Subject: Countertop doner machine that roasts and slices by itself

Hello,

We supply kebab shops from a catalogue. Our customers struggle to find people who can slice evenly through a long shift beside a fire. We want a countertop machine that roasts a doner cone on an upright skewer over gas and slices it automatically. We expect to sell 300 a year.

Cones weigh up to 90 kg and measure up to 430 mm across and 580 mm high. The heat must follow the meat as it shrinks. Slice thickness should be adjustable by hand from 2 to 8 mm, and a full-height pass should take no more than 4 seconds. At most 5 kg of a full cone may be left for hand cutting. The slices should land in a Gastronorm 1/2 pan, 65 mm deep, and stay above 65 °C.

The counter space is 850 mm wide and 1,200 mm deep, with 1,250 mm of height under the hood. That must hold with the heat source in any position, not counting the hose and cord. Empty, the machine may weigh 150 kg.

Shops have LPG at 30 mbar on a G1/2 connection, and we need at least 9 kW of heat. If a flame goes out, its gas must shut off by itself. The electrical supply is 230 V single-phase, and the machine may draw no more than 400 W.

Staff work within arm's reach. No powered axis may close a gap that is open to a hand with more than 150 N, and the knife mustn't run with its guard removed. Everything gets hot, wet and greasy. Whatever collects fat, juice or slices must come out or drain without tools.

Please send us your proposal.

Regards,
Purchasing, catering equipment

## Design

**What the cone asks for**

A 90 kg cone puts about 900 N on the skewer's foot. I take 20 N for the meat pressing on the knife and 3 N for drag at its rim. The knife must travel the cone's height and move in almost to the skewer. The 150 N hand limit governs both powered slides, and on the lift the arm's own weight counts towards it.

**Fire behind, knife in front**

The burner stands behind the skewer and the knife works in front. The skewer turns after each pass, so freshly cut meat goes back to the fire. A column on the left carries a cranked arm. The column runs fore and aft over 225 mm and the arm runs up and down over 640 mm. The electrical cabinet stands behind the column, whose low cover slides into it. Three feet carry the machine, so it can't rock.

The alternative is a fixed column with a reach slide on the arm. The same motor, screw and nut, with one rail and two blocks, weigh 2.4 kg. Going down, the closing force would be 92 N of arm, 23 N of reach drive and 40 N of belt force, or 155 N. That is over the limit, so the whole column moves instead.

**Two slides that may meet a hand**

The reach has a 16 mm ball screw with 10 mm lead. At 120 N it needs 120 × 10 / (2π × 0.9) = 212 N mm, and the motor is rated at 0.6 N m. Its driver caps the force at 120 N, because a cap of 150 N would leave the hand limit no margin.

The lift has a toothed belt on a 20-tooth pulley that moves 100 mm per turn. A Tr16 × 4 screw would hold the arm unaided, but would have to turn at 3,000 rpm for 200 mm/s. The belt needs 120 rpm at the pulley and a holding brake on the motor. At the belt, 210 N × 15.9 mm / 5 asks 0.67 N m of the motor before gear losses.

The lift's driver has a separate limit for each direction. Upward, 210 − 92 = 118 N can reach a hand; a limit of 240 N would let 148 N through, only 2 N under what is allowed. Downward it is 40 + 92 = 132 N. A push of 132 N at the blade, 397 mm from the rails' seats, makes 52 N m. Over 76 mm of block spacing and two rails that is about 345 N on each block, a light load for size 15.

**Measuring the meat before cutting it**

A Ø140 mm disc of hardened 420 steel turns at 3,000 rpm, which gives 22 m/s at the edge. Drag takes 3 N × 70 mm = 0.21 N m of the motor's 0.32. The motor drives the spindle directly.

A hinged feeler under the blade touches the meat first, and an angle sensor reports the surface to the controller. The cutting unit slides 9.5 mm on its bed, along a spindle tilted by 15°, so the slice changes by 9.2 mm. One turn of the knob moves it 1.25 mm.

**Plates that leave as the cone shrinks**

The feeler hangs about 51 mm below the blade's edge, and the splash shield 117 mm. Above a single fixed plate the feeler alone would leave π × 0.215² × 0.051 = 7.4 l uncut, or nearly 8 kg. So the meat stands on three plates of Ø440, Ø320 and Ø160 mm. The two larger ones are slotted and are drawn out with a hook when the edge reaches their rims. Their slots lie at 90°, so the skewer holds the middle plate while the large one slides off it. A 430 mm cone is already inside the large plate's rim, so that plate comes out before the first slice.

The small plate stays, screwed to the Ø60 mm foot. With 900 N at its rim, 50 mm out, its stress is 6 × 900 × 50 / (π × 60 × 3.04²) = 155 MPa. Type 304 yields at about 205 MPa cold but at about 157 MPa at 100 °C, which leaves no margin beside the fire. The plate must therefore grow to 4.76 mm, for 63 MPa; the model still has 3.04 mm. The next gauge down, 2.66 mm, would reach 202 MPa.

**Turning 90 kg and keeping it upright**

A tapered roller bearing carries the weight. The cone's inertia is ½ × 90 × 0.215² = 2.1 kg m². Reaching 10 rpm in 0.2 s takes 11 N m, and the 40:1 worm gearmotor gives 18.

A skewer held only at its foot would be quicker to load. But 20 N at the top of the cone would bend the 14.3 mm square bar by 20 × 588³ / (3 × 193,000 × 3,472) = 2 mm, a whole thin slice. A removable pin therefore steadies the tip.

**Heat that follows the meat**

Four bought radiants of 2.66 kW give 10.64 kW over 625 mm of height. The burner slides 150 mm by hand, which keeps the radiants about 108 mm from the meat down to a radius of 65 mm. It also tilts 10° for a tapered cone. Each radiant has its own tap, held open by a thermocouple in the flame.

**Sheet, bar and a few milled faces**

At 300 a year, laser-cut and bent 304 needs no dedicated dies and suits the wet, greasy surroundings. Most thin panels take clinch nuts, because 1.2 to 1.9 mm holds too little thread. Shafts are turned from 303.

Welded sheet isn't flat enough for guide rails, so the powered slides' rails lie in milled grooves. The lift's grooves are cut in the loose channel before welding. The reach's are cut in the closed beam before the cross beam and tubes go on. One turned aluminium bearing housing serves both reach screw and blade spindle, which makes 600 a year of one part.

**Pan, fat and cables**

The Gastronorm pan hangs in a water bath of 1.4 l with a 250 W heater. Warming the water from 15 to 85 °C takes 1.4 × 4,190 × 70 / 250 = 1,640 s, or 27 minutes. Fat runs through a separate well into a drawer.

Two energy chains carry the cables of reach and lift. The head's Ø6 mm cables bend at a 28 mm radius, 4.7 diameters, so they must be chain-rated. The gas inlet points down and to the side, so that a flexible hose hangs clear of the burner.

**Building and servicing**

The base comes first, then the reach drive, skewer hub and column. Arm and cutting unit are built on the bench and bolted on. Column skin, cabinet, burner and trays follow. A hatch opens the beam at the reach motor's plug and coupling. For a blade change, the cover comes off by its two thumb screws, a 5 mm pin locks the spindle and one screw comes out.

**Check against the brief**

- **Volume, 300 a year:** met by the processes chosen. Not costed.
- **Cone:** met in size, but not yet in strength. The parked edge is 70 mm above a 580 mm cone and the feeler, which hangs lower when free, about 15 mm, so the head must come down beside the meat before it moves in. The small plate carries 900 N at 155 MPa, too near its warm yield until it is thickened. The foot rests on small balls that will dent its soft 304, so it needs hardened seats, which aren't drawn yet, and wear there is to be tested.
- **Heat follows the meat:** met by slide and tilt. The full slide is free only once both slotted plates are out.
- **Slice, 2 to 8 mm:** met on geometry, with about 1 to 10 mm.
- **Pass, 4 s:** met in normal running, with 640 / 200 = 3.2 s plus ramps. Missed on the first pass after a start or plate change. That one covers its last 130 mm at 20 mm/s to find a forgotten plate, and takes 9 s.
- **Remainder, 5 kg:** to be tested. A stump of 1.1 l, a core of 0.8 l and a ring of 1.7 l below the edge make about 3.9 kg. The ring overhangs the next plate and must be trimmed, or the feeler lands on it. How often that interrupts the slicing must be worked out before release.
- **Slices in the pan:** missed for the inner part of the cone. The pan's mouth ends 157 mm in front of the skewer's axis, and later slices can fall behind it. The two lids also cover the pan, so both must be off while the machine slices, and fat from the front of a large cone then drips into the pan.
- **Slices above 65 °C:** to be tested. The heater is off while the blade runs.
- **Size:** met. Width is 738 mm over the door's grille and height 1,093 mm. Depth is 996 mm upright and 1,088 mm with the burner tilted.
- **Mass, 150 kg:** met. The specification is 131 kg, which is my sum of the pieces, so it still needs weighing.
- **Gas:** met, with 10.64 kW, G1/2 and a safety valve in each tap.
- **400 W:** to be tested. The axes' mechanical output is about 170 W, but the two supplies could together deliver 400 W before losses. If the measured draw is too high, the drivers' current limits must come down.
- **150 N:** to be tested. The settings give 120, 118 and 132 N, which leaves at least 18 N for the drivers' error.
- **Knife guard:** met. A magnetic switch brakes the blade when the cover is off.
- **Heat, water and grease:** to be tested. The panels are 304, the cabinet door has a seal round its rim and a filter mat before its fan, and the blade motor is IP65. Rails and ball screw are plain steel, so their rust protection is to be settled, and the cabinet strip facing the radiants, estimated at 85 °C, is to be measured at full fire.
- **Cleaning:** met. Lids, pan, strainer and drawer lift or pull out, the drip tray follows once the skewer, the loose oil shield and the apron with its one thumb screw are off, and the bath has a drain valve. The splash shield comes off by its two thumb screws; with socket screws it could only be wiped in place.

Three more weak spots remain. The large plate rubs on both faces, so drawing it from under a full cone takes about 2 × 0.25 × 880 = 440 N. The middle one, under a cone cut down to its rim, still takes 440 × (160 / 215)² = 244 N. The feeler passes the plates' rims with only 4 mm to spare, so the run-out of plates and skewer must be added up against that gap. The drawer holds 2.6 l and needs several emptyings for a large cone.

None of the following is in the model below yet, and all five points hold up its release:

1. Draw both slotted plates with a screw puller braced on the rim of the plate below; its stroke is to be worked out.
2. Lead the drawer's overflow into a lidded steel can under the counter, sized by a trial roast.
3. Let a lift-off chute travel with the column, to carry the inner slices to the pan and keep fat out. Its room under the plates is to be worked out.
4. Ask the buyer whether those first passes may take 9 s. If not, a heat-proof sensor must look for the plates.
5. Make the small plate 4.76 mm thick and give the skewer's foot hardened seats for its balls.

design.py (build123d, millimetres) builds the pieces and their assembly, and ends with product, the parts list, where each made piece names the folder of its shop programs. Its other words: bodies: what moves as one, the first standing still; joins: how the copies of a body hold; joints: a tree, each at 0 in the pose drawn; stops: copies that meet at the end of a range; couples: gears, screws, belts and cables; followers: pushed along until they touch; springs: their two ends; cables: drawn only; order: each copy with the way it comes from, and how far; show: about six seconds of the product at work; carries: the load of its use; yearly: how many are made in a year; spec: the ratings, loads, sizes and flows of such a product; drives: what moves each axis; tools: tool points with their payload; unit: two parts of one bought reducer or screw. Part 1 of 7:

FILE: design.py
"""Compact gas doner cutting robot: four radiants, standard head."""

import functools
import math
from collections import namedtuple
from contextlib import contextmanager

from build123d import *


# The origin lies on the counter under the skewer. Turned and bought pieces are built about their own axis,
# the cutting unit about the blade's centre, wings about their pivot, and the sheet work about that origin.

# ---- Sizes: stock. Sheet, bar and tube have the nearest inch gauges
T12, T15, T19, T23, T27, T30, T48, T64, T79, T95, T127 = 1.21, 1.52, 1.9, 2.28, 2.66, 3.04, 4.76, 6.35, 7.94, 9.53, 12.7
BEND_R = {T12: 1.5, T15: 2, T19: 2.5, T23: 2.5, T30: 4, T48: 6, T79: 12}
HEM_LEG = 6
PITCH = {3: 0.5, 4: 0.7, 5: 0.8, 6: 1, 8: 1.25, 10: 1.5, 12: 1.75}
CLEAR = {3: 3.4, 4: 4.5, 5: 5.5, 6: 6.6, 8: 9, 10: 11}
CLINCH_HOLE = {3: 4.2, 4: 5.4, 5: 6.4}
PLAY, TIGHT = 0.05, 0.01  # running clearance; interference of a bearing seat


def grid(us, vs):
    return [(u, v) for u in us for v in vs]


def about(middle, half):
    return middle - half, middle + half


def square(u, v, half_u, half_v=None):
    return grid(about(u, half_u), about(v, half_v or half_u))


def polar(r, angle, u=0, v=0):
    return u + r * math.cos(math.radians(angle)), v + r * math.sin(math.radians(angle))


def circle(d, u=0, v=0):
    return [polar(d / 2, angle, u, v) for angle in (45, 135, 225, 315)]


# ---- Sizes: travels
REACH, LIFT, BURNER_TRAVEL, BURNER_TILT, DRAWER_TRAVEL = 225, 640, 150, 10, 300
REACH_LIMIT = 120  # N, set in the reach's driver: a gap that is open to a hand may close with 150 at most
LIFT_UP_LIMIT, LIFT_DOWN_LIMIT = 210, 40  # N at the belt, set in the lift's driver: with the arm's 92 they give 118 upward and 132 downward
THINNER, THICKER, FEELER_SWING, PLUNGER_PULL, WING_SWING, TAP_TURN, STOP_PUSH = 3, 6.5, 30, 10, 100, 160, 4

# ---- Sizes: standard faces. Size 15 profile rail and block, NEMA 23 flange, 22 mm panel holes
RAIL_W, RAIL_H, RAIL_PITCH, RAIL_SEAT = 15, 15, 60, 9.7
GROOVE_W, GROOVE_DEPTH = 19.05, 0.8  # a rail lies on the floor of a milled groove, against one flank
BLOCK_W, BLOCK_L, BLOCK_H, BLOCK_HOLES = 34, 61.4, 28, 13
NEMA_SIDE, NEMA_HOLES, NEMA_PILOT = 57.15, 23.57, 38.1
PANEL_HOLE = 22.3
BUFFER_D, BUFFER_H, BUSH_D = 20, 15, 16
SWITCH_L, SWITCH_GAP = 38, 2.5
GRIP_WAYS, GRIP_SCREWS, GRIP_H, GRIP_AXIS = (-14, 0, 14), about(0, 26), 15.5, 7.5
CHAIN_H, CHAIN_BORE_H, REACH_CHAIN_BORE, LIFT_CHAIN_BORE = 15, 10, 30, 15

# ---- Sizes: base
SOLE_TOP, BEAM_TOP, WEB_TOP = 17, 188, 215
BEAM_FRONT, BEAM_REAR, BEAM_RIGHT = -302, 390, -195
CARRIAGE_X = -298.5
REACH_RAIL_X = CARRIAGE_X + BLOCK_H
WEB_X = REACH_RAIL_X - GROOVE_DEPTH
WEB_IN = WEB_X + T79
LOW_FEET = [(-378, -268), (-378, 320)]
HIGH_FOOT, FOOT_PLATE_Z = (180, 6), 30
CROSS_FRONT, CROSS_REAR, CROSS_TOP = -55, 65, 103
TUBE, TUBE_WALL, TUBE_X, TUBE_Z, TUBE_FRONT, REAR_TUBE_Y = 28.575, 2, 205, 70, -98, 376
TUBE_TOP, TUBE_IN = TUBE_Z + TUBE / 2, TUBE_X - TUBE / 2
FRONT_PLATE_SCREWS, WEB_EDGE_SCREW = [(-254, 51), (-222, 51)], (WEB_X + T79 / 2, 203)
GLAND_AT = (130, 50)
CROSS_WAY, WAY_D, CABINET_WAY, CABINET_WAY_D = (20, 62), 30, (-246.5, 300), 26  # cable ways
HATCH_YS, HATCH_ZS, HATCH_LAP = (80, 330), (65, 180), 14
HATCH_SCREWS = grid([HATCH_YS[0] + HATCH_LAP / 2, sum(HATCH_YS) / 2, HATCH_YS[1] - HATCH_LAP / 2], [HATCH_ZS[0] + HATCH_LAP / 2, HATCH_ZS[1] - HATCH_LAP / 2])

# ---- Sizes: reach drive
REACH_RAIL_Z, REACH_RAIL_FRONT, REACH_RAIL_L, REACH_RAIL_END = (50, 195), -299, 390, 15
REACH_BLOCK_Y = (-264, -170)
SCREW_X, SCREW_Z, SCREW_LEAD = -230, 151, 10
NUT_Y, CARRIER_L, NUT_PCD, NUT_SEAT, NUT_THREADS = -217, 44, 38, 28.02, 12
CARRIER_SCREWS = grid(about(NUT_Y, 15), [SCREW_Z])
BUFFER_BAR, BUFFER_BLOCK_L, BUFFER_BLOCK_HOLES, BUFFER_Z = 22.225, 36, (16, 28), 116
REACH_BUFFERS = {1: NUT_Y - CARRIER_L / 2 - BUFFER_H, -1: NUT_Y + CARRIER_L / 2 + REACH + BUFFER_H}  # the way that each faces, and its seat
BUFFER_BLOCK_SCREWS = [(y - side * back, BUFFER_Z) for side, y in REACH_BUFFERS.items() for back in BUFFER_BLOCK_HOLES]
REACH_SWITCHES = grid([-290, 86], [95])  # the column's foot covers one at each end of its travel; home lies away from the meat
BULKHEAD_Y, END_HOLES = 56, 15.5
BRACKET_SCREWS = square(88, SCREW_Z, 12, 16)
# The bearing housing serves the reach screw and the blade spindle; lengths from its nose
HOUSING_L, HOUSING_PCD, BEARING_1, SHOULDER_AT, BEARING_2, SHIM_AT, COUPLING_AT, COUPLING_L, SHAFT_END = 70, 38, 8, 16, 20, 28, 36, 30, 48.5
HOUSING_D, HOUSING_FLANGE, SET_SCREWS_AT, KEY_HOLE, JOURNAL_FLAT, MOTOR_FLAT = 47, 8, (42, 58), 6, 4.5, 3.5
# Energy chain: middle of its width, middle line of its lower run, centre of its bend, and the ends of its two runs
REACH_CHAIN_X, REACH_CHAIN_W, REACH_CHAIN_R, REACH_CHAIN_LOW, REACH_CHAIN_BEND, REACH_CHAIN_FIXED, REACH_CHAIN_MOVING = -336, 37, 38, 64.5, 217.5, 195, 95
REACH_CHAIN_HIGH = REACH_CHAIN_LOW + 2 * REACH_CHAIN_R
CHAIN_BRACKET_X = REACH_CHAIN_X - REACH_CHAIN_W / 2 - 5
CHAIN_BRACKET_SCREWS, CHAIN_END_SCREWS = grid(about(REACH_CHAIN_FIXED + 12, 6), [REACH_CHAIN_HIGH]), grid(about(REACH_CHAIN_MOVING + 6, 6), [REACH_CHAIN_LOW])

# ---- Sizes: column
COL_LEFT, COL_RIGHT, COL_FRONT, COL_REAR, COL_BOTTOM, COL_TOP, COL_CHAMFER = -430, -297, -302, -130, 20, 980, 18
COL_MID = (COL_LEFT + COL_RIGHT) / 2
SEAM_X, SEAM_SCREWS = -420, grid([-146], [55 + 150 * k for k in range(7)])
SLOT_SCREWS = grid([-228], [267, 603, 939])
FRONT_SCREWS = [(-385, 34), (-316, 34), (-372, 765)]
BACK_SCREWS = grid([-372], [250, 480, 710, 940])
CAP_SCREWS = [(-411, -182), (-411, -262), (-407, -289), (-320, -289), (-407, -141), (-306, -141), (-258, -175)]
STOP_AT = (-384, 156)
KEYPAD_Z, KEYS = 813, [(-16, 70), (16, 70), (-16, 44), (16, 44), (-13, 18), (13, 18)]
POD_BOTTOM, POD_TOP, POD_FRONT, POD_KNEE, PANEL_Z = 606, 803, -357, -322, 699
POD_SCREWS = grid(about(COL_MID + 7, 42), [-314])
STRAP_SCREWS = grid([COL_MID], about(PANEL_Z, 30))
KEYPAD_X, KEYPAD_WAY, PANEL_PLUG = COL_MID + 2, (-342, 835), (30, -52)
PANEL_WAY = (COL_MID + PANEL_PLUG[0], PANEL_Z + PANEL_PLUG[1])
COVER_LEFT, COVER_RIGHT, COVER_BOTTOM, COVER_TOP, COVER_REAR = -396, -302, 24, 201, 115
COVER_SCREWS = grid([-108, 84], [35, 190])
LIFT_FAN, LIFT_FAN_HOLES, LIFT_MAT_T, LIFT_MAT_HALF, LIFT_MAT_END = ((COVER_LEFT + COVER_RIGHT) / 2, -60), 35.75, T48, 29, 35
JUNCTION_AT = (-92, 172)

# ---- Sizes: lift drive, T5 belt on 20 teeth
BELT_X, BELT_Y, BELT_W, BELT_BACK, PULLEY_D, PULLEY_TEETH, BELT_PITCH = -340, -241, 16, 1, 31, 20, 5
PULLEY_Z, IDLER_Z, GEARBOX_Y, GEARBOX_PCD, TENSION_Y = 105, 935, -215, 52, about(BELT_Y, 24.35)
SLED_RIGHT = BELT_X - PULLEY_D / 2 - BELT_BACK
SLED_LEFT = SLED_RIGHT - T127
LIFT_RAIL_X = SLED_LEFT - BLOCK_H
SPINE_X = LIFT_RAIL_X + GROOVE_DEPTH
SPINE_FRONT, SPINE_REAR, SPINE_BOTTOM, SPINE_TOP = COL_FRONT + T12, COL_REAR - T15, 22, COL_TOP - T48
LIFT_RAIL_Y, LIFT_RAIL_BOTTOM, LIFT_RAIL_L, LIFT_RAIL_END = (-275, -157), 185, 790, 45
LIFT_BLOCK_Z = (860, 936)
LIFT_SWITCHES = grid([-216], [194, 962])
CLAMP_Z, CLAMP_L, CLAMP_GROOVE, CLAMP_HOLES = 893, 8 * BELT_PITCH, BELT_W + 1, square(0, 0, 15, 10)
TOOTH_GAP, TOOTH_DEPTH, CLAMP_TEETH = 2.7, 1.3, grid([0], [BELT_PITCH * (k - 3.5) for k in range(8)])
CLAMP_SCREWS = [(BELT_Y + u, CLAMP_Z + v) for u, v in CLAMP_HOLES]
SPACER_AT, SPACER_W, SPACER_H = (-179, 933.5), 57.15, 50.8
NECK_BOLTS, NECK_WAY = grid([-200, -158], [916, 952]), (-188, 933)
LIFT_BUFFER, CORNER_WAY, LOOP_WAY, SPINE_GRIP = (-282, -180), (-166, 144, 173), (-216, 680), (-206, 630)
BELT_RELIEF_W, BELT_RELIEF_DEPTH, BELT_RELIEF_FROM = BELT_W + 4, 1, CLAMP_Z + CLAMP_L / 2 + 3
# Energy chain: middle of its width, middle line of its front run, centre of its bend, and the ends of its two runs
LIFT_CHAIN_X, LIFT_CHAIN_W, LIFT_CHAIN_R, LIFT_CHAIN_FRONT, LIFT_CHAIN_BEND, LIFT_CHAIN_FIXED, LIFT_CHAIN_MOVING = -384.2, 20, 28, -244, 570, 655, 905
LIFT_CHAIN_REAR = LIFT_CHAIN_FRONT + 2 * LIFT_CHAIN_R
TROUGH_Y, TROUGH_HALF, TROUGH_ZS = LIFT_CHAIN_FRONT + LIFT_CHAIN_R, 40, (210, LIFT_CHAIN_MOVING)
TROUGH_SCREWS = [(TROUGH_Y - 32, 223)] + grid([TROUGH_Y], [600, 895])  # where the chain's bend never comes
SPINE_CHAIN_SCREWS, SLED_CHAIN_SCREWS = grid([LIFT_CHAIN_FRONT + 18], about(LIFT_CHAIN_FIXED - 10, 5)), grid(about(LIFT_CHAIN_REAR - 6, 6), [LIFT_CHAIN_MOVING - 10])

# ---- Sizes: arm
ARM_TOP, ARM_BOTTOM, NECK_BOTTOM, NECK_X = 964, 916, 907, -284
ARM_FRONT, ARM_REAR, ARM_END, FORK_X, FORK_Y, ARM_KNEE_X = -336, -281, 124, -123, -235, -166
ARM_ROOT_FRONT, ARM_ROOT_REAR = (NECK_X, -280), (NECK_X, -216)
NECK_TOP, NECK_IN = SPINE_TOP - BUFFER_H, NECK_X - T95
FLOOR_Z = ARM_BOTTOM + T15
POST_BAR, FLOOR_POSTS = 9.525, [(-133.5, -312), (-262, -272), (-75, -308), (90, -308)]
ARM_FAN, ARM_FAN_HOLES, ARM_PLUG = (-200, -286), 16, (-215, -246)
SHIELD_SCREWS = grid(about(0, 90), [940])
FEELER_Y, FEELER_Z, FEELER_LEFT, FEELER_RIGHT = -249, 930, -113, 113
LEVER_L, LEVER_LEAN, LEVER_X, STOP_R, STOP_PIN, HOOK_PIN, HOOK_X = 25, 20, -133.5, 15, 4, 3, -141
SENSOR_POSTS, SENSOR_TOP = [(-149, -267), (-162, -250)], 939
PLUNGER_L, WALL_TAB = 30, (948, 958)

# ---- Sizes: cutting unit; u across, w along the spindle toward the meat, v up the blade
BLADE_Y, BLADE_Z, HEAD_TILT, BLADE_D, BLADE_T, BEVEL = -266, 1006, 15, 140, 2.4, 12
BLADE_BORE, DRIVE_PIN_R, DRIVE_HOLE, SCREW_HEAD_H, SCREW_SLOT, SCREW_SLOT_H = 12, 10.5, 3.3, 2, 2, 1.1
LOCK_HOLE, LOCK_HOLES = 5.2, [polar(45, -25), polar(45, 155)]  # a 5 mm pin through blade and back plate holds the spindle for a blade change
BACK_W, BACK_HALF, BACK_TOP, HOOD_HALF, HOOD_TOP, HOOD_END_W = -13, 75, 72, 52, 47, -172
SLIDE_GAP = 0.4
BED_HALF, BED_FLOOR, BED_FRONT, BED_END = HOOD_HALF - T15 - SLIDE_GAP, -48, -25, -153
HOOD_LINE = [(HOOD_HALF, -15), (HOOD_HALF, 26), (31, HOOD_TOP), (-31, HOOD_TOP), (-HOOD_HALF, 26), (-HOOD_HALF, -15)]
GUIDE_PINS, GUIDE_L = grid([-122, -42], [0]), T15 + 0.8
THUMB_SCREW, STRIPPER_SCREW, THRUST_SCREWS = (1, 55), (-2, 8), grid(about(0, 18), [-3])
COVER_W, COVER_ROOF, COVER_KNEE, COVER_LIP = 10, 86, 35, (4, -28)  # from its knee down the apron falls back toward the blade, and clears a cone of 10 degrees
THUMB_COLLAR, STRIPPER_SPACER, STRIPPER_SLANT, STRIPPER_TRAVEL = 10, 8, -55, 6
BED_WAY, BED_DRAIN, RING_GAP = (-32, -62), (0, -145), 1.7
DIAL_TICKS, DIAL_DOT, DIAL_DOT_D, DIAL_DOT_DEPTH, KNOB_TOP = [(polar(11, angle), polar(14, angle)) for angle in range(90, 450, 36)], (0, 7.5), 2, 1, 12
FIN_IN, FIN_FOOT = HOUSING_D / 2 + 0.2, -2
COVER_SWITCH_SCREWS, COVER_SWITCH_WAY = grid([0], [52, 62]), (0, 39)

# ---- Sizes: skewer
SKEWER_SIDE, SKEWER_TOP, PLATE_TOP, SLOT_ANGLE = 14.287, 935, 288, 225
PLATE_DS = (160, 320, 440)  # the small plate stays on the skewer, and the splash shield passes outside it at full reach
SLOT_CROSS, PLATE_TRAVEL = -90, 500  # the middle plate's slot lies across the large one's, so that the skewer holds it while that is drawn out
FOOT_BOTTOM, FOOT_TOP = 207, PLATE_TOP - 2 * T23 - T30
SKEWER_BOTTOM = FOOT_TOP - 16
HUB_PCD, HUB_TOP, CAP_TOP, NOSE_TOP, BALL_R, BALL_Z = 65, 168, 206, 221, 22, 205.5
NOSE_D, NOSE_TIP, NOSE_TAPER, NOSE_PLAY = 27, 14, 1.4, 0.4  # a blunt cone finds the foot from 10 aside
LOWER_BEARING_Z, UPPER_BEARING_Z, HUB_SEAL_Z, HUB_KEY_Z, HUB_SET_Z = 105, 140, 160, 72, 193
KEY_W, KEY_L, KEY_SEAT, HUB_FLAT, HUB_FLAT_Z = 5, 20, 4, 13.5, about(HUB_SET_Z - 4, 8)  # DIN 6885 keyway for a 14 mm shaft
DRIVE_BALL, CENTRE_BALL, BALL_TIGHT, CAP_FLATS, CAP_FLAT_H, FOOT_SLOT_H = 10, 8, 0.06, 50, 8, 5
FOOT_SLOT = 2 * math.sqrt((DRIVE_BALL / 2) ** 2 - (FOOT_BOTTOM - BALL_Z) ** 2)
PLATE_SCREWS = grid(about(0, 22), [0])
POST, POST_WALL, POST_SLOPE = 31.75, 2.5, 30
TOP_ARM_Z, TOP_ARM_BEND, SLEEVE_TOP, PIN_BOTTOM, WING_SCREW_Z = 992, 338, 1033, 946, 1016
TOP_ARM_BOLTS = square(0, 0, 16, 13)

# ---- Sizes: cabinet
CAB_LEFT, CAB_RIGHT, CAB_FRONT, CAB_REAR, CAB_TOP, SHELF_Z, DOOR_X = -411, -230, 110, 395, 922, 208, -431
POST_X, POST_Y = CAB_RIGHT - T15 - POST / 2, CAB_REAR - T15 - POST / 2
POST_SCREWS = grid([POST_X], [260, 880])
CABINET_SCREWS = grid([-380, -284], [140, 368])
PANEL_SCREWS = [(170, 396), (170, 603), (170, 810), (242, 536), (242, 658)]
FILTER_AT, FILTER_HOLES = (-334, 336), (13, 15.5)
HINGE_Z, HINGE_T, HINGE_HOLES = (60, 878), 5, (9.5, 15)
LOCKS, RESET_AT, GRILLE_AT, FAN_AT, FAN_HOLES = grid([172], [278, 866]), (172, 353), (276, 284), (276, 296), 52.5
SHELF_WAY, EARTH_AT, DOOR_EARTH_AT, DOOR_CLIPS = (REACH_CHAIN_X, 365), (-275, 190), (367, 440), grid([367], [268, 385, 485])
CLIP_H = 10
SILL_H, DOOR_FRAME_W, SEAL_W, SEAL_T, SEAL_GAP = 14, 17, 8, 3, 2
VENT_XS, VENT_BOTTOM, VENT_H, BAFFLE_TOP, BAFFLE_DEPTH = (-380, -280), 740, 4, 885, 30
# Electrics on the mounting plate: middle (y, z) and half the hole spacing
MOUNT_X = CAB_RIGHT - T15 - 10
MOTOR_SUPPLY, CONTROL_SUPPLY = (200, 790, 25, 75), (310, 845, 0, 27.5)
DRIVERS, DRIVER_EARS = [(152, 600), (196, 600), (268, 600), (318, 600)], 56
BOARD_AT, BOARD_W, BOARD_H, BOARD_HOLES, BOARD_GAP = (265, 455), 150, 100, (69, 44), 12
BOARD_PLUGS = {"supply": (-52, 36), "reach": (52, 36), "lift": (26, 36), "skewer": (0, 36), "blade": (-26, 36),
               "column": (-48, -36), "keys": (-19, -36), "head": (7, -36), "switch": (30, -36), "heater": (52, -36)}
SWITCHGEAR, SWITCHGEAR_EARS = [(158, 320), (208, 320), (264, 320), (322, 320)], 44

# ---- Sizes: tray
TRAY_X, TRAY_HALF, TRAY_FRONT, TRAY_BOTTOM, LID_Z, LEDGE_Z, RIM_Z = 4, 184, -411, 68, 150, 169, 212
RIM = [(0, LEDGE_Z), (20, LEDGE_Z), (90, RIM_Z), (100, RIM_Z - 13)]
TRAY_LEFT, TRAY_RIGHT = about(TRAY_X, TRAY_HALF)
TRAY_LEFT_SCREWS, TRAY_RIGHT_SCREWS = grid([-280, -100], [130]), grid([-100, -2], [135])  # above the water
DRAWER_FRONT, DRAWER_REAR, DRAWER_BOTTOM, DRAWER_LEFT, DRAWER_RIM = -353, -130, 16, -170, 13
HANDLE_SCREWS = grid(about(-254, 50), [54])
BATH_REAR, BATH_TOP, FAT_SLOTS_Y = -146, 146, -139
PAN_Y, PAN_RIM, PAN_MOUTH, PAN_FLOOR, PAN_DEPTH, PAN_T = -277, (325, 265), (300, 240), (284, 224), 65, 0.8  # EN 631 Gastronorm 1/2
HEATER_AT, HEATER_Z, HEATER_D, HEATER_L, HEATER_RING = (PAN_Y, 106), 76, 6.5, 270, 1.6
TRAY_EARTH_AT, HEATER_GLAND = (-235, 84), (-172, 46)
DRAIN_AT, VALVE_BORE = (165, -392), 8
VALVE_AT = (DRAIN_AT[1], TRAY_BOTTOM + T12 + VALVE_BORE / 2 + 0.1)  # its bore is level with the floor
DRIP_FRONT, DRIP_REAR, DRIP_SLOPE, DRIP_RESTS = -64, 380, 2, grid([-110, 110], [REAR_TUBE_Y])
DRIP_LEFT, DRIP_RIGHT = (-164, 45, 41, 27), (130, 22, 112, 50)  # each side: where it bends up, its angle, and its width at the front and at the rear
LID_FALL, LID_SLOT = 6, (72, -238)  # the lids shed toward the fat well, and the right one has a slot to lift it by
OIL_LINE = [(-285, 231), (-285, 243), (-227, 243), (-227, 204), (-172, 191), (-172, 181)]
SHIELD_REST_Y, SHIELD_NOTCH = 96, 3
SHIELD_WINDOW = (-25, 80), (210, 221)

# ---- Sizes: burner
BURN_LEFT, BURN_RIGHT, BURN_FACE, BURN_REAR, BURN_BOTTOM, BURN_TOP = -179, 220, 320, 448, 205, 935
NOSE_LEFT, NOSE_RIGHT, NOSE_Y = -156, 159, 300
RADIANT_X, RADIANT_W, RADIANT_H, TIER = 12, 176, 130, 165
RADIANT_Z = [349 + TIER * k for k in range(4)]
KNOB_RISE, RADIANT_EARS, PROBE = 12, 97, (95, 42)
MANIFOLD_D, MANIFOLD_WALL, MANIFOLD_DEPTH, MANIFOLD_BOTTOM, MANIFOLD_BEND, INLET_Z, INLET_Y = 21.3, 2.8, 68, 335, 35, 913, 458
INLET_SWING = 60  # the socket points down and to the right, so that a corrugated stainless hose (EN 14800) hangs beside the back shield
INLET_PLATE_Y, INLET_SCREWS = 433, [(170, 924), (190, 905)]
TAP_REAR, SOCKET_HOLE, SOCKET_L = -52, 14, 9.5
OUTLET_DEPTH, PIPE_D, PIPE_WALL, PIPE_TOP, PIPE_BOTTOM, PIPE_END, PIPE_BEND = 40, 6.35, 1, -12, -82, -50, 15  # heights from the tap's axis
JET_DROP, JET_D, VENTURI_MOUTH, JET_HOLDER = 42, 0.87, 88, (101, 105)
PIVOT, TIE_ROD, TILT_SCREW, TILT_PAD_Y = (402, 375), (402, 226), (192, 266), 385
TIE_D, TIE_PIN, TIE_PIN_R, TIE_PIN_L, TILT_SPRING_Z = 22.225, 4, 7.5, 14, 249
TIE_PINS, (TIE_PIN_TIGHT, TIE_PIN_SLIP) = grid([TIE_ROD[0]], about(TIE_ROD[1], TIE_PIN_R)), (3.97, 4.03)  # the dowels' holes in the rod, and in bracket and leg
BRACKET_X, LEG_X, LEG_FOOT_Z, GLIDE_Y = -183.5, 211, 104, 352
SLIDE_X, SLIDE_Y, SLIDE_RAIL_L, SLIDE_RAIL_END = -210, 325, 230, 25
SLIDER_TOP = BEAM_TOP + BLOCK_H + T79
SLIDER_BOLTS, DRAG_AT = grid([SLIDE_X - 2], about(SLIDE_Y, 48)), (-223.5, SLIDE_Y + 36)
SLIDER_HALF, SLIDE_STOP_X, SLIDE_STOP_HOLES = 60, SLIDE_X - 5, grid(about(0, 6.5), [11])
SLIDE_STOPS = {1: SLIDE_Y - BURNER_TRAVEL - SLIDER_HALF, -1: SLIDE_Y + SLIDER_HALF}  # the way that each faces, and its face
SLIDE_STOP_SCREWS = [(SLIDE_STOP_X + u, y + side * v) for side, y in SLIDE_STOPS.items() for u, v in SLIDE_STOP_HOLES]
HOOK_HALF, APRON_SCREW, TILT_SPRINGS = 30, (RADIANT_X, 240), about(RADIANT_X, 60)
END_DIVIDERS = (RADIANT_Z[0] - RADIANT_H / 2 - 11.5, RADIANT_Z[-1] + RADIANT_H / 2 + 11.5)
WING_PIVOTS, WING_ANGLE, WING_BOTTOM, WING_STEP, WING_PIN_R = grid(about(RADIANT_X, 96), [312]), 30, 224.5, (35, 300), 20
BACK_PANEL_SCREWS = grid([BURN_LEFT + 11, BURN_RIGHT - 11], [240, 460, 680, 900])
TILT_PLATE_SCREWS = square(0, TILT_SCREW[1], 27, 35)


# ---- Modelling: each helper adds one feature to the part that is being built
Frame = namedtuple("Frame", "origin u v w")
EAST, NORTH, UP, ZERO = Vector(1, 0, 0), Vector(0, 1, 0), Vector(0, 0, 1), Vector(0, 0, 0)
X, Y, Z = Frame(ZERO, NORTH, UP, EAST), Frame(ZERO, EAST, UP, NORTH), Frame(ZERO, EAST, NORTH, UP)
CUT = Mode.SUBTRACT
PIECES, PROFILES, BUILDING = {}, {}, []


def point(f, u, v, w=0):
    return f.origin + f.u * u + f.v * v + f.w * w


def frame_of(place, f):
    turn = lambda way: (place * Pos(way)).position - place.position
    return Frame(place.position, turn(f.u), turn(f.v), turn(f.w))


def tangents(before, at, after, r):
    """Where a corner of radius r begins, has its middle, and ends."""
    a, b = (before - at).normalized(), (after - at).normalized()
    half = math.acos(max(-1, min(1, a.dot(b)))) / 2
    return at + a * (r / math.tan(half)), at + (a + b).normalized() * (r / math.sin(half) - r), at + b * (r / math.tan(half))


def sketch(f, w, points):
    """A closed outline at height w of the frame; a third number rounds that corner."""
    at = [point(f, p[0], p[1], w) for p in points]
    corners = [tangents(at[k - 1], at[k], at[(k + 1) % len(at)], p[2]) if len(p) > 2 and p[2] else (at[k],) for k, p in enumerate(points)]
    edges = []
    for corner, following in zip(corners, corners[1:] + corners[:1]):
        if len(corner) == 3:
            edges.append(Edge.make_three_point_arc(*corner))
        if (following[0] - corner[-1]).length > 1e-6:
            edges.append(Edge.make_line(corner[-1], following[0]))
    return Face(Wire(edges))


def rect(us, vs, r=0):
    return [(us[0], vs[0], r), (us[1], vs[0], r), (us[1], vs[1], r), (us[0], vs[1], r)]


def hexagon(flats, u=0, v=0):
    return [polar(flats / math.sqrt(3), 60 * k, u, v) for k in range(6)]


def arc_slot(u, v, r, start, end, pin, play):
    """The outline of a slot in which a pin swings about (u, v), with play at each flank; its ends stop the pin."""
    short = math.degrees((play - PLAY) / r)
    start, end = start + short, end - short
    half, step = pin / 2 + play, (end - start) / 4
    side = lambda radius: [(*polar(radius / math.cos(math.radians(step / 2)), start + step * (k + 0.5), u, v), radius) for k in range(4)]
    tip = lambda radius, angle, way: (*polar(half, angle + way * 90, *polar(radius, angle, u, v)), half)
    return [tip(r + half, start, -1), *side(r + half), tip(r + half, end, 1), tip(r - half, end, 1), *side(r - half)[::-1], tip(r - half, start, -1)]


def slot(u, v, half, angle, d):
    """The outline of a straight slot in which a pin of that size moves half each way."""
    return [(*polar(across * d / 2, angle + 90, *polar(along * (half + d / 2), angle, u, v)), d / 2) for along, across in ((-1, -1), (1, -1), (1, 1), (-1, 1))]


def prism(f, a, b, *outlines, mode=Mode.ADD):
    extrude([sketch(f, a, points) for points in outlines], amount=abs(b - a), dir=f.w * math.copysign(1, b - a), mode=mode)


def block(xs, ys, zs, r=0, mode=Mode.ADD):
    prism(Z, *zs, rect(xs, ys, r), mode=mode)


def rounds(f, a, b, centres, d, mode=Mode.ADD):
    discs = [Face(Wire.make_circle(d / 2, Plane(point(f, u, v, a), x_dir=f.u, z_dir=f.w))) for u, v in centres]
    extrude(discs, amount=abs(b - a), dir=f.w * math.copysign(1, b - a), mode=mode)


def holes(f, a, b, centres, d):
    rounds(f, a, b, centres, d, CUT)


def countersinks(f, w, way, centres, d):
    add([Solid.make_cone(d / 2, 0.5, d / 2 - 0.5, Plane(point(f, u, v, w), z_dir=f.w * way)) for u, v in centres], mode=CUT)


def thread(f, a, b, centres, d, pitch=None, male=False):
    """Lists threads with the piece; they are drawn plain."""
    for u, v in centres:
        ends = [[round(c, 3) for c in point(f, u, v, w)] for w in (a, b)]
        PIECES[BUILDING[-1]].setdefault("threads", []).append({"male": male, "d": d, "pitch": pitch or PITCH[d], "from": ends[0], "to": ends[1]})


def tapped(f, a, b, centres, d, pitch=None, blind=False):
    holes(f, a, b, centres, d)
    thread(f, a, b, centres, d, pitch)
    if blind:
        holes(f, b, b + math.copysign(2 * PITCH[d], b - a), centres, round(d - PITCH[d] + 0.01, 1))


def stud(f, a, b, centres, d, pitch=None):
    rounds(f, a, b, centres, d)
    thread(f, a, b, centres, d, pitch, male=True)


AXIS = [(0, 0)]


def turned(outside, inside=(), edge=0.5, sharp=()):
    """A body of revolution about z. outside, inside: (from z, to z, diameter[, diameter at the end]), rising; edges are chamfered, except at the heights in sharp."""
    trace = lambda rows: [p for row in rows for p in ((row[2] / 2, row[0]), (row[-1] / 2, row[1]))]
    low, high = outside[0][0], outside[-1][1]
    bore, z = [], low
    for row in inside:
        bore += ([(z, row[0], 0)] if row[0] > z else []) + [row]
        z = row[1]
    ring = trace(outside) + trace(bore + ([(z, high, 0)] if z < high else []))[::-1]
    ring = [p for k, p in enumerate(ring) if math.dist(p, ring[k - 1]) > 1e-6]
    profile = []
    for k, p in enumerate(ring):
        before, at, after = (Vector(*q) for q in (ring[k - 1], p, ring[(k + 1) % len(ring)]))
        a, b = before - at, after - at
        size = round(min(edge, 0.4 * a.length, 0.4 * b.length), 2)
        if p[0] > 0 and p[1] not in sharp and size >= 0.15 and abs(a.dot(b)) < 1e-6 and b.cross(a).Z > 0:
            profile += [tuple(at + way.normalized() * size)[:2] for way in (a, b)]
        elif a.cross(b).length > 1e-6:
            profile.append(p)
    PROFILES[BUILDING[-1]] = profile
    revolve(sketch(Y, 0, profile), axis=Axis.Z)


def sheet_faces(line, t):
    """Both faces of a folded sheet, with their bend radii; the metal lies to the left of the line (to the right if t is negative)."""
    at = [Vector(*p) for p in line]
    left = [UP.cross(b - a).normalized() for a, b in zip(at, at[1:])]
    near, far = [], []
    for k, p in enumerate(at):
        a, b = left[max(k - 1, 0)], left[min(k, len(left) - 1)]
        q, turn = p + (a + b) * (t / (1 + a.dot(b))), a.cross(b).Z * t
        r = BEND_R[abs(t)]
        near.append((p.X, p.Y, 0 if a is b else r + abs(t) * (turn > 0)))
        far.append((q.X, q.Y, 0 if a is b else r + abs(t) * (turn < 0)))
    return near, far


def folded(f, a, b, line, t):
    near, far = sheet_faces(line, t)
    prism(f, a, b, near + far[::-1])


def hem(f, a, b, edge, way, t):
    """Folds a sheet's edge back on itself. edge: where its outer face ends; way: the angle at which it runs there; t as for sheet_faces."""
    side = 90 if t > 0 else -90
    at = lambda along, across, *r: (*polar(across, way + side, *polar(along, way, *edge)), *r)
    t = abs(t)
    r = BEND_R[t]
    prism(f, a, b, [at(0, 0), at(r + t, 0, r + t), at(r + t, 2 * (r + t), r + t), at(-HEM_LEG, 2 * (r + t)), at(-HEM_LEG, 2 * r + t), at(r, 2 * r + t, r), at(r, t, r), at(0, t)])


def mitred(f, line, t, ends):
    """A folded strip whose length changes along its section: ends(u, v) gives from and to. All cut edges stay square to the sheet."""
    def stations(face):
        at = [Vector(*p[:2]) for p in face]
        return [at[0], *(q for k in range(1, len(at) - 1) for q in tangents(at[k - 1], at[k], at[k + 1], face[k][2])[::2]), at[-1]]
    near, far = sheet_faces(line, t)
    a, b = stations(near), stations(far)
    common = lambda spots: (max(ends(p.X, p.Y)[0] for p in spots), min(ends(p.X, p.Y)[1] for p in spots))
    spans = [common(a[k:k + 1] + b[k:k + 1]) for k in range(len(a))]
    for k in range(1, len(a) - 1, 2):
        spans[k] = spans[k + 1] = common(a[k:k + 2] + b[k:k + 2])
        prism(f, *spans[k], [tuple(a[k])[:2], near[k // 2 + 1], tuple(a[k + 1])[:2], tuple(b[k + 1])[:2], far[k // 2 + 1], tuple(b[k])[:2]])
    for k in range(0, len(a), 2):
        along, out, length = (a[k + 1] - a[k]).normalized(), (b[k] - a[k]).normalized(), (a[k + 1] - a[k]).length
        panel = Frame(point(f, a[k].X, a[k].Y), f.u * along.X + f.v * along.Y, f.w, f.u * out.X + f.v * out.Y)
        prism(panel, 0, abs(t), [(0, spans[k][0]), (length, spans[k + 1][0]), (length, spans[k + 1][1]), (0, spans[k][1])])


def pan(f, w, way, points, t, walls):
    """A flat face at w with walls bent toward way (1 or -1). points run anticlockwise; walls: {edge: length or (length, angle[, late start])}."""
    r, at, n = BEND_R[t], [Vector(*p[:2]) for p in points], len(points)
    walls = {k: wall if isinstance(wall, tuple) else (wall, 90) for k, wall in walls.items()}
    along = [(at[(k + 1) % n] - at[k]).normalized() for k in range(n)]
    back = [(r + t) * math.tan(math.radians(walls[k][1] / 2)) if k in walls else 0 for k in range(n)]
    flat = [at[k] + (along[k] * back[k - 1] - along[k - 1] * back[k]) / along[k - 1].cross(along[k]).Z for k in range(n)]
    prism(f, w, w + way * t, [(q.X, q.Y, *p[2:]) for q, p in zip(flat, points)])
    for k, (length, angle, *late) in walls.items():
        edge = Frame(point(f, flat[k].X, flat[k].Y, w), f.u * along[k].Y - f.v * along[k].X, f.w * way, f.u * along[k].X + f.v * along[k].Y)
        span = (flat[(k + 1) % n] - flat[k]).length
        folded(edge, sum(late), span, [(0, 0), (back[k], 0), polar(length, angle, back[k])], t)
        closes = [r * math.tan(math.radians(along[k].get_angle(along[j])) / 2) - 0.02 if j in walls and angle == walls[j][1] == 90 else 0 for j in ((k - 1) % n, (k + 1) % n)]
        if any(closes):
            prism(edge, sum(late) - closes[0], span + closes[1], rect((r, r + t), (r + t + 0.5, length)))
        if 0 < closes[0] < r / 2:  # a blunt corner gets a relief
            corner = lambda j, side, out: tuple(flat[k] + along[j] * side + along[j].cross(UP) * out)[:2]
            prism(f, w, w + way * (r + t + 0.5), [corner(k, 1.5, -1.5), corner(k, 1.5, 8), corner(k - 1, -1.5, 8), corner(k - 1, -1.5, -1.5)], mode=CUT)


def box_tube(side, wall, length, start=0, end=0):
    """Square tube along z from 0; start and end are mitres about y."""
    half = side / 2
    prism(Z, -side, length + side, rect(about(0, half), about(0, half), wall))
    prism(Z, -side, length + side, rect(about(0, half - wall), about(0, half - wall)), mode=CUT)
    for z, mitre, beyond in ((0, start, -3 * side), (length, end, 3 * side)):
        rise = side * math.tan(math.radians(mitre))
        prism(Y, -side, side, [(-side, z - rise), (side, z + rise), (side, z + beyond), (-side, z + beyond)], mode=CUT)


def piece(entry):
    def register(build):
        name = build.__name__[5:].replace("_", " ").capitalize()
        PIECES[name] = dict(entry) if "bought" in entry else {"folder": build.__name__[5:], **entry}

        @functools.cache
        @functools.wraps(build)
        def once():
            BUILDING.append(name)
            return build()
        return once
    return register


STAINLESS, FREE_CUTTING, ALUMINIUM, BRONZE, SPRING_WIRE = "stainless steel 304", "stainless steel 303", "aluminium 6061-T6", "phosphor bronze", "stainless spring steel 301"


def made(material=STAINLESS, finish="stainless steel"):
    return piece({"material": material, "finish": finish})


def bought(name, grams, finish="steel", material="steel", **more):
    return piece({"bought": name, "grams": grams, "finish": finish, "material": material, **more})


# ---- Standard parts
KINDS = {"ISO4762": "Cap screw", "ISO7380": "Button screw", "ISO10642": "Countersunk screw", "ISO4017": "Hexagon bolt", "ISO4026": "Set screw",
         "TAPPING": "Tapping screw", "ISO4032": "Nut", "ISO4035": "Thin nut", "ISO7089": "Washer", "DIN137": "Wave washer", "CLINCH": "Clinch nut",
         "STANDOFF": "Standoff", "ISO2338": "Dowel", "BALL": "Ball", "GLAND": "Gland", "BEARING": "Bearing", "ORING": "Rubber ring"}
CAP_HEAD, BUTTON_HEAD = {3: 5.5, 4: 7, 5: 8.5, 6: 10, 8: 13}, {3: 5.7, 4: 7.6, 5: 9.5, 6: 10.5, 8: 14}
KEY = {3: 2.5, 4: 3, 5: 4, 6: 5, 8: 6}
HEXAGON, NUT_H, BOLT_HEAD_H = {3: 5.5, 4: 7, 5: 8, 6: 10, 8: 13, 16: 24}, {3: 2.4, 4: 3.2, 5: 4.7, 6: 5.2}, {6: 4}
CLINCH_BODY = {4: 7.9, 5: 8.7}
CLINCH_STEEL = "hardened stainless steel A286"  # the precipitation-hardened nut that is made for 304 sheet
BEARINGS = {"688": (8, 10.6, 16, 5), "6000": (10, 15.1, 26, 8), "6001": (12, 17.1, 28, 8), "6004": (20, 27, 42, 12)}


@functools.cache
def standard(spec, ring=""):
    kind, size = spec.split()
    d, length = (*(float(n) for n in size.lstrip("M").split("x")), 0)[:2]
    shank = [(-length, -length + 0.12 * d, 0.76 * d, d), (-length + 0.12 * d, 0, d)]
    socket = lambda top, flats, depth: prism(Z, top - depth, top, hexagon(flats), mode=CUT)
    BUILDING.append(spec)
    with BuildPart() as part:
        if kind == "ISO4762":
            turned(shank + [(0, 0.9 * d, CAP_HEAD[d]), (0.9 * d, d, CAP_HEAD[d], 0.9 * CAP_HEAD[d])], edge=0)
            socket(d, KEY[d], 0.55 * d)
        elif kind == "ISO7380":
            head = BUTTON_HEAD[d]
            turned(shank + [(0, 0.08 * d, head), (0.08 * d, 0.22 * d, head, 0.9 * head), (0.22 * d, 0.55 * d, 0.9 * head, 0.41 * head + 0.1 * d)], edge=0)
            socket(0.55 * d, KEY[d] * 0.8, 0.33 * d)
        elif kind == "ISO10642":
            turned([shank[0], (shank[0][1], -0.62 * d, d), (-0.62 * d, 0, d, 2.24 * d)], edge=0)
            socket(0, KEY[d] * 0.8, 0.44 * d)
        elif kind == "ISO4017":
            turned(shank, edge=0)
            prism(Z, 0, BOLT_HEAD_H[d], hexagon(HEXAGON[d]))
        elif kind == "ISO4026":
            turned(shank, edge=0)
            socket(0, d / 2, 0.39 * length)
        elif kind == "TAPPING":
            turned([(-length, -length + 0.8 * d, 0.8, d), (-length + 0.8 * d, 0, d), (0, 2, 8), (2, 3.5, 8, 5.2)], edge=0)
            for a, b in ((2, 0.5), (0.5, 2)):
                block(about(0, a), about(0, b), (1.6, 3.5), mode=CUT)
        elif kind in ("ISO4032", "ISO4035"):
            prism(Z, 0, NUT_H[d] if kind == "ISO4032" else d / 2, hexagon(HEXAGON[d]))
            holes(Z, 0, d, AXIS, d)
        elif kind in ("ISO7089", "DIN137"):
            bore, thick = (5.3, 0.5) if kind == "DIN137" else (d + 0.4, 1.6)
            turned([(0, thick, 2 * d)], [(0, thick, bore)], 0)
        elif kind == "CLINCH":
            turned([(-0.9, 0, CLINCH_HOLE[d]), (0, 2, CLINCH_BODY[d])], [(-0.9, 2, d)], 0)
        elif kind == "STANDOFF":
            turned([(0, length, {3: 4.2, 4: 7.1}[d])], [(0, length, d)], 0)
        elif kind == "ISO2338":
            turned([(0, length, d)], edge=0.1 * d)
        elif kind == "BALL":
            Sphere(d / 2)
        elif kind == "ORING":
            Torus((d + length) / 2, length / 2)
        elif kind == "GLAND":
            turned([(-8, 0, d), (0, 5.5, 15.2), (5.5, 20, 21.2), (20, 25, 20.1, 15.2)], [(-8, 25, 8)], 0)
            prism(Z, 0, 3.5, hexagon(19))
            holes(Z, 0, 3.5, AXIS, 8)
        elif kind == "BEARING":
            bore, split, outside, width = BEARINGS[size]
            turned([(0, width, split if ring == "inner" else outside)], [(0, width, bore if ring == "inner" else split + 0.6)], 0.2)
    return part.part


def placed(f, w, u, v, side=1, turn=0):
    """A place on the plane w of a frame; the piece's z points to that side."""
    return Location(Plane(point(f, u, v, w), x_dir=f.u, z_dir=f.w * side)) * Rot(0, 0, turn)


def pattern(f, w, centres, side=1, turn=0):
    return [placed(f, w, u, v, side, turn) for u, v in centres]


# ---- Frames of the tilted groups
HOME = Location()
HEAD = Pos(0, BLADE_Y, BLADE_Z) * Rot(HEAD_TILT, 0, 0)
HEAD_X, HEAD_Y, HEAD_Z = (frame_of(HEAD, f) for f in (X, Y, Z))
SLOPE = Frame(Vector(POST_X, POST_Y, TOP_ARM_Z - (POST_Y - TOP_ARM_BEND) * math.tan(math.radians(POST_SLOPE))), EAST,
              NORTH.rotate(Axis.X, -POST_SLOPE), UP.rotate(Axis.X, -POST_SLOPE))
DRIP = Pos(0, DRIP_FRONT, LID_Z) * Rot(DRIP_SLOPE, 0, 0)
KNOB_FACE = Frame(Vector((NOSE_RIGHT + BURN_RIGHT) / 2, NOSE_Y + (BURN_RIGHT - NOSE_RIGHT) / 2, 0), EAST.rotate(Axis.Z, 45), UP, EAST.rotate(Axis.Z, -45))
KNOBS = grid([0], [z + KNOB_RISE for z in RADIANT_Z])
MANIFOLD_AT = tuple(point(KNOB_FACE, 0, 0, -MANIFOLD_DEPTH))[:2]
OUTLET_AT = tuple(point(KNOB_FACE, 0, 0, -OUTLET_DEPTH))[:2]
rail_holes = lambda start, length, end: [start + end + RAIL_PITCH * k for k in range(int((length - end - 10) // RAIL_PITCH) + 1)]
block_holes = lambda centres: [p for u, v in centres for p in square(u, v, BLOCK_HOLES)]
REACH_RAIL_SCREWS = grid(rail_holes(REACH_RAIL_FRONT, REACH_RAIL_L, REACH_RAIL_END), REACH_RAIL_Z)
LIFT_RAIL_SCREWS = grid(LIFT_RAIL_Y, rail_holes(LIFT_RAIL_BOTTOM, LIFT_RAIL_L, LIFT_RAIL_END))
SLIDE_RAIL_FRONT = SLIDE_Y - BURNER_TRAVEL / 2 - SLIDE_RAIL_L / 2

SLIDE_RAIL_SCREWS = grid([SLIDE_X], rail_holes(SLIDE_RAIL_FRONT, SLIDE_RAIL_L, SLIDE_RAIL_END))
groove_of = lambda rail: rail + (GROOVE_W - RAIL_W) / 2
REACH_BLOCKS, LIFT_BLOCKS = grid(REACH_BLOCK_Y, REACH_RAIL_Z), grid(LIFT_RAIL_Y, LIFT_BLOCK_Z)


# ======== Base ========
@made()
def make_sole():
    low, high = SOLE_TOP - T79, SOLE_TOP
    with BuildPart() as part:
        block((-396, -250), (-286, 386), (low, high), 16)
        block((-364, -298), (-246, 346), (low, high), 10, CUT)
        tapped(Z, high, low, LOW_FEET, 10)
        tapped(Z, high, low, CABINET_SCREWS, 5)
    return part.part


@made()
def make_beam_web():
    """Carries the reach rails, in grooves that are milled in the welded beam before the cross beam and tubes go on; the nut carrier runs in its slot"""
    way, way_end = about(SCREW_Z, 14), NUT_Y + REACH + CARRIER_L
    with BuildPart() as part:
        prism(X, WEB_X, WEB_IN, [(BEAM_FRONT, SOLE_TOP), (BEAM_REAR, SOLE_TOP), (BEAM_REAR, BEAM_TOP), (CAB_FRONT - 2, BEAM_TOP, 4), (CAB_FRONT - 2, WEB_TOP, 2), (BEAM_FRONT, WEB_TOP),
                                 (BEAM_FRONT, way[1]), (way_end, way[1], 8), (way_end, way[0], 8), (BEAM_FRONT, way[0])])
        prism(X, WEB_X, REACH_RAIL_X, *[slot(REACH_RAIL_FRONT, groove_of(z), REACH_RAIL_L, 0, GROOVE_W) for z in REACH_RAIL_Z], mode=CUT)
        tapped(X, REACH_RAIL_X, WEB_IN, REACH_RAIL_SCREWS, 4)
        tapped(X, WEB_X, WEB_IN, BUFFER_BLOCK_SCREWS, 5)
        tapped(X, WEB_X, WEB_IN, REACH_SWITCHES, 8, 1)
        holes(X, WEB_X, WEB_IN, BRACKET_SCREWS + TRAY_LEFT_SCREWS, CLEAR[6])
        tapped(Y, BEAM_FRONT, BEAM_FRONT + 10, [WEB_EDGE_SCREW], 4, blind=True)
    return part.part


@made()
def make_beam_shell():
    wall, top = (BEAM_RIGHT, BEAM_RIGHT - T30), (BEAM_TOP, BEAM_TOP - T30)
    with BuildPart() as part:
        folded(Y, BEAM_FRONT, BEAM_REAR, [(WEB_IN, SOLE_TOP), (BEAM_RIGHT, SOLE_TOP), (BEAM_RIGHT, BEAM_TOP), (WEB_IN, BEAM_TOP)], T30)
        holes(Z, *top, SLIDE_RAIL_SCREWS, CLEAR[4])
        tapped(Z, *top, SLIDE_STOP_SCREWS, 5)
        holes(Z, *top, [CABINET_WAY], CABINET_WAY_D)
        holes(X, *wall, [CROSS_WAY], WAY_D)
        prism(X, *wall, rect(*[(low + HATCH_LAP, high - HATCH_LAP) for low, high in (HATCH_YS, HATCH_ZS)], 8), mode=CUT)
        tapped(X, *wall, HATCH_SCREWS, 4)
        holes(X, *wall, TRAY_LEFT_SCREWS, CLEAR[6])  # in line with the web's: long screws hold the beam on the mill, and the tray's spacers then close them
    return part.part


@made()
def make_beam_hatch():
    """Opens the beam at the reach motor's plug, the coupling and the cables' way up"""
    with BuildPart() as part:
        prism(X, BEAM_RIGHT, BEAM_RIGHT + T15, rect(HATCH_YS, HATCH_ZS, 5))
        holes(X, BEAM_RIGHT, BEAM_RIGHT + T15, HATCH_SCREWS, CLEAR[4])
    return part.part


@made()
def make_rail_strip():
    """Takes the threads of the burner rail's screws"""
    top = BEAM_TOP - T30
    with BuildPart() as part:
        block((SLIDE_X - 5.5, SLIDE_X + 7.5), (SLIDE_RAIL_SCREWS[0][1] - 10, SLIDE_RAIL_SCREWS[-1][1] + 10), (top - T64, top), 3)
        tapped(Z, top, top - T64, SLIDE_RAIL_SCREWS, 4)
    return part.part


@made()
def make_beam_lug():
    with BuildPart() as part:
        prism(Y, BEAM_FRONT, BEAM_FRONT + T79, rect((WEB_IN, BEAM_RIGHT - T30), (36, 66)))
        tapped(Y, BEAM_FRONT, BEAM_FRONT + T79, FRONT_PLATE_SCREWS, 5)
    return part.part


def under_oil_shield(left, bottom):
    """The outline of a plate on which the oil shield lies."""
    under = sheet_faces(OIL_LINE, -T12)[1]
    top, (x0, z0), (x1, z1) = under[1][1], under[3][:2], under[4][:2]
    return [(left, bottom), (BEAM_RIGHT, bottom), (BEAM_RIGHT, z0 + (z1 - z0) * (BEAM_RIGHT - x0) / (x1 - x0)), (x0, z0, 2), (x0, top, 3), (left, top, 3)]


@made()
def make_beam_front():
    a, b = BEAM_FRONT - T30, BEAM_FRONT
    with BuildPart() as part:
        prism(Y, a, b, under_oil_shield(OIL_LINE[0][0] + T12 + 0.3, SOLE_TOP))
        holes(Y, a, b, FRONT_PLATE_SCREWS + square(SCREW_X, SCREW_Z, END_HOLES), CLEAR[5])
        holes(Y, a, b, [WEB_EDGE_SCREW], CLEAR[4])
    return part.part


@made()
def make_shield_rest():
    """Its finger lies in a notch of the oil shield's lip, so that the shield can't slide"""
    lip_x, finger_top = OIL_LINE[0][0], OIL_LINE[0][1] + SHIELD_NOTCH - 0.3
    with BuildPart() as part:
        prism(Y, SHIELD_REST_Y, SHIELD_REST_Y + T30, under_oil_shield(WEB_IN, BEAM_TOP))
        prism(Y, SHIELD_REST_Y, SHIELD_REST_Y + T30, [(lip_x - 2, finger_top - 12, 1), (WEB_IN, finger_top - 12), (WEB_IN, finger_top), (lip_x - 2, finger_top, 1)])
    return part.part


@made()
def make_beam_rear():
    with BuildPart() as part:
        prism(Y, BEAM_REAR, BEAM_REAR + T30, rect((WEB_X, BEAM_RIGHT), (SOLE_TOP, BEAM_TOP), 2))
    return part.part


@made()
def make_cross_beam():
    """Holds the hub, and roofs the skewer drive against fat"""
    top = (CROSS_TOP, CROSS_TOP - T30)
    with BuildPart() as part:
        folded(X, BEAM_RIGHT, TUBE_IN, [(CROSS_REAR, FOOT_PLATE_Z), (CROSS_REAR, CROSS_TOP), (CROSS_FRONT, CROSS_TOP), (CROSS_FRONT, FOOT_PLATE_Z)], T30)
        holes(Z, *top, AXIS, 55.2)
        holes(Z, *top, circle(HUB_PCD), CLEAR[6])
        holes(Y, CROSS_REAR, CROSS_REAR - T30, [GLAND_AT], 16.3)
        holes(Y, CROSS_FRONT, CROSS_FRONT + T30, [HEATER_GLAND], 16.3)
    return part.part


@made()
def make_cross_end():
    with BuildPart() as part:
        prism(X, TUBE_IN - T30, TUBE_IN, [(CROSS_FRONT + T30, FOOT_PLATE_Z + T79), (CROSS_REAR - T30, FOOT_PLATE_Z + T79),
                                          (CROSS_REAR - T30, CROSS_TOP - T30, 4.5), (CROSS_FRONT + T30, CROSS_TOP - T30, 4.5)])
    return part.part


@made()
def make_foot_plate():
    with BuildPart() as part:
        block((HIGH_FOOT[0] - 18, HIGH_FOOT[0] + 18), (CROSS_FRONT + T30, CROSS_REAR - T30), (FOOT_PLATE_Z, FOOT_PLATE_Z + T79))
        tapped(Z, FOOT_PLATE_Z, FOOT_PLATE_Z + T79, [HIGH_FOOT], 10)
    return part.part


@made()
def make_side_tube():
    with BuildPart() as part:
        box_tube(TUBE, TUBE_WALL, REAR_TUBE_Y - TUBE_FRONT, end=45)
    return part.part


@made()
def make_rear_tube():
    with BuildPart() as part:
        box_tube(TUBE, TUBE_WALL, TUBE_X - BEAM_RIGHT, end=45)
    return part.part


@made()
def make_tube_cap():
    with BuildPart() as part:
        prism(Y, TUBE_FRONT - T30, TUBE_FRONT, [(TUBE_IN, TUBE_TOP - TUBE, 2), (TUBE_IN + TUBE, TUBE_TOP - TUBE, 2), (TUBE_IN + TUBE, TUBE_TOP + 9, 10), (TUBE_IN, TUBE_TOP + 9, 10)])
    return part.part


@made()
def make_tray_rest():
    with BuildPart() as part:
        height = LID_Z + (REAR_TUBE_Y - T48 / 2 - DRIP_FRONT) * math.tan(math.radians(DRIP_SLOPE)) - TUBE_TOP
        prism(Y, -T48 / 2, T48 / 2, [(-15, 0), (15, 0), (15, height, 5), (-15, height, 5)])
    return part.part


@made()
def make_tray_spacer():
    length = TRAY_LEFT - BEAM_RIGHT
    with BuildPart() as part:
        turned([(0, length, 15)], [(0, length, 6)])
        thread(Z, length, 0, AXIS, 6)
    return part.part


@made()
def make_tray_stay():
    """Carries the tray's right wall"""
    (front, z), (rear, _) = TRAY_RIGHT_SCREWS
    with BuildPart() as part:
        prism(X, TRAY_RIGHT, TRAY_RIGHT + T48, [(front - 15, z - 15, 5), (CROSS_FRONT, CROSS_TOP), (rear + 27, CROSS_TOP), (rear + 15, z + 15, 5), (front - 15, z + 15, 5)])
        holes(X, TRAY_RIGHT, TRAY_RIGHT + T48, TRAY_RIGHT_SCREWS, CLEAR[5])
    return part.part


@bought("low levelling foot 26 x M10", 30, "stainless steel", STAINLESS)
def make_low_foot():
    with BuildPart() as part:
        turned([(0, 3, 26)])
        prism(Z, 3, SOLE_TOP - T79, hexagon(17))
        stud(Z, SOLE_TOP - T79, SOLE_TOP - 0.5, AXIS, 10)
    return part.part


@bought("levelling foot 46 x M10 with rubber sole", 60, "#9c3a26 plastic", "PA6-GF30")
def make_high_foot():
    with BuildPart() as part:
        turned([(0, 6, 46), (6, 19, 46, 24)], edge=1)
        prism(Z, 19, FOOT_PLATE_Z, hexagon(17))
        stud(Z, FOOT_PLATE_Z, FOOT_PLATE_Z + 16, AXIS, 10)
    return part.part


# ======== Guides, buffers and switches that both slides share ========
def rail_section(play=0):
    half, waist = RAIL_W / 2 + play, RAIL_W / 2 - 2 + play
    right = [(half, 0), (half, 6), (waist, 8), (waist, 10), (half, 12), (half, RAIL_H + play)]
    return right + [(-u, v) for u, v in right[::-1]]


def rail(length, end):
    """Lies on z = 0 and runs along y."""
    prism(Y, 0, length, rail_section())
    seats = grid([0], rail_holes(0, length, end))
    holes(Z, 0, RAIL_H, seats, CLEAR[4])
    holes(Z, RAIL_SEAT, RAIL_H, seats, 7.5)


@bought("profile rail HGR15 x 390", 565)
def make_reach_rail():
    with BuildPart() as part:
        rail(REACH_RAIL_L, REACH_RAIL_END)
    return part.part


@bought("profile rail HGR15 x 790", 1145)
def make_lift_rail():
    with BuildPart() as part:
        rail(LIFT_RAIL_L, LIFT_RAIL_END)
    return part.part


@bought("profile rail HGR15 x 230", 335)
def make_burner_rail():
    with BuildPart() as part:
        rail(SLIDE_RAIL_L, SLIDE_RAIL_END)
    return part.part


@bought("recirculating ball guide block HGH15CA", 180)
def make_guide_block():
    with BuildPart() as part:
        block(about(0, BLOCK_W / 2), about(0, 20), (4.3, BLOCK_H))
        block(about(0, BLOCK_W / 2 - 0.5), about(0, BLOCK_L / 2), (4.3, BLOCK_H - 1))
        prism(Y, -BLOCK_L, BLOCK_L, rail_section(PLAY), mode=CUT)
        tapped(Z, BLOCK_H, BLOCK_H - 5, square(0, 0, BLOCK_HOLES), 4)
    return part.part


@bought("rubber buffer 20 x 15 with M5 stud", 12, "black rubber", "rubber NBR")
def make_buffer():
    with BuildPart() as part:
        turned([(0, BUFFER_H, BUFFER_D)], edge=1)
        stud(Z, 0, -4.5, AXIS, 5)
    return part.part


def grommet(hole, grip, bore=None, tight=0.4):
    """A sleeve that is squeezed in its hole, with a flange in front and a barb behind."""
    turned([(-grip - 2, -grip, hole - 1, hole + 1.5), (-grip, 0, hole + tight), (0, 1.2, hole + 2.5)], [(-grip - 2, 1.2, bore or hole - 2.8)], 0)


@bought("rubber cable grommet for a 16 hole", 1, "black rubber", "rubber NBR")
def make_small_grommet():
    with BuildPart() as part:
        grommet(BUSH_D, 3.2)
    return part.part


@bought("sealing grommet IP67 for a 16 hole and a 5 mm cable", 2, "black rubber", "rubber NBR")
def make_sealing_grommet():
    with BuildPart() as part:
        grommet(BUSH_D, 3.2, 5, 1.4)
    return part.part


@bought("rubber cable sleeve for a 16 hole in plate up to 13", 2, "black rubber", "rubber NBR")
def make_long_grommet():
    with BuildPart() as part:
        grommet(BUSH_D, 13)
    return part.part


@bought("rubber cable grommet for a 26 hole", 2, "black rubber", "rubber NBR")
def make_middle_grommet():
    with BuildPart() as part:
        grommet(CABINET_WAY_D, 3.2)
    return part.part


@bought("rubber cable grommet for a 30 hole", 2, "black rubber", "rubber NBR")
def make_large_grommet():
    with BuildPart() as part:
        grommet(WAY_D, 3.2)
    return part.part


@bought("split strain-relief block with three rubber-lined ways for cables of 3 to 7 mm", 14, "black plastic", "PA6")
def make_cable_grip():
    with BuildPart() as part:
        block((-31, 31), (-6, 6), (0, GRIP_H), 2)
        holes(Y, -6, 6, grid(GRIP_WAYS, [GRIP_AXIS]), 7.2)
        holes(Z, 0, GRIP_H, grid(GRIP_SCREWS, [0]), CLEAR[4])
    return part.part


@bought("inductive proximity switch M8x1, 4 mm on all metals, 24 V PNP, with M8 plug", 18, "nickel", "brass C360")
def make_proximity_switch():
    with BuildPart() as part:
        stud(Z, 0, -SWITCH_L, AXIS, 8, 1)
    return part.part
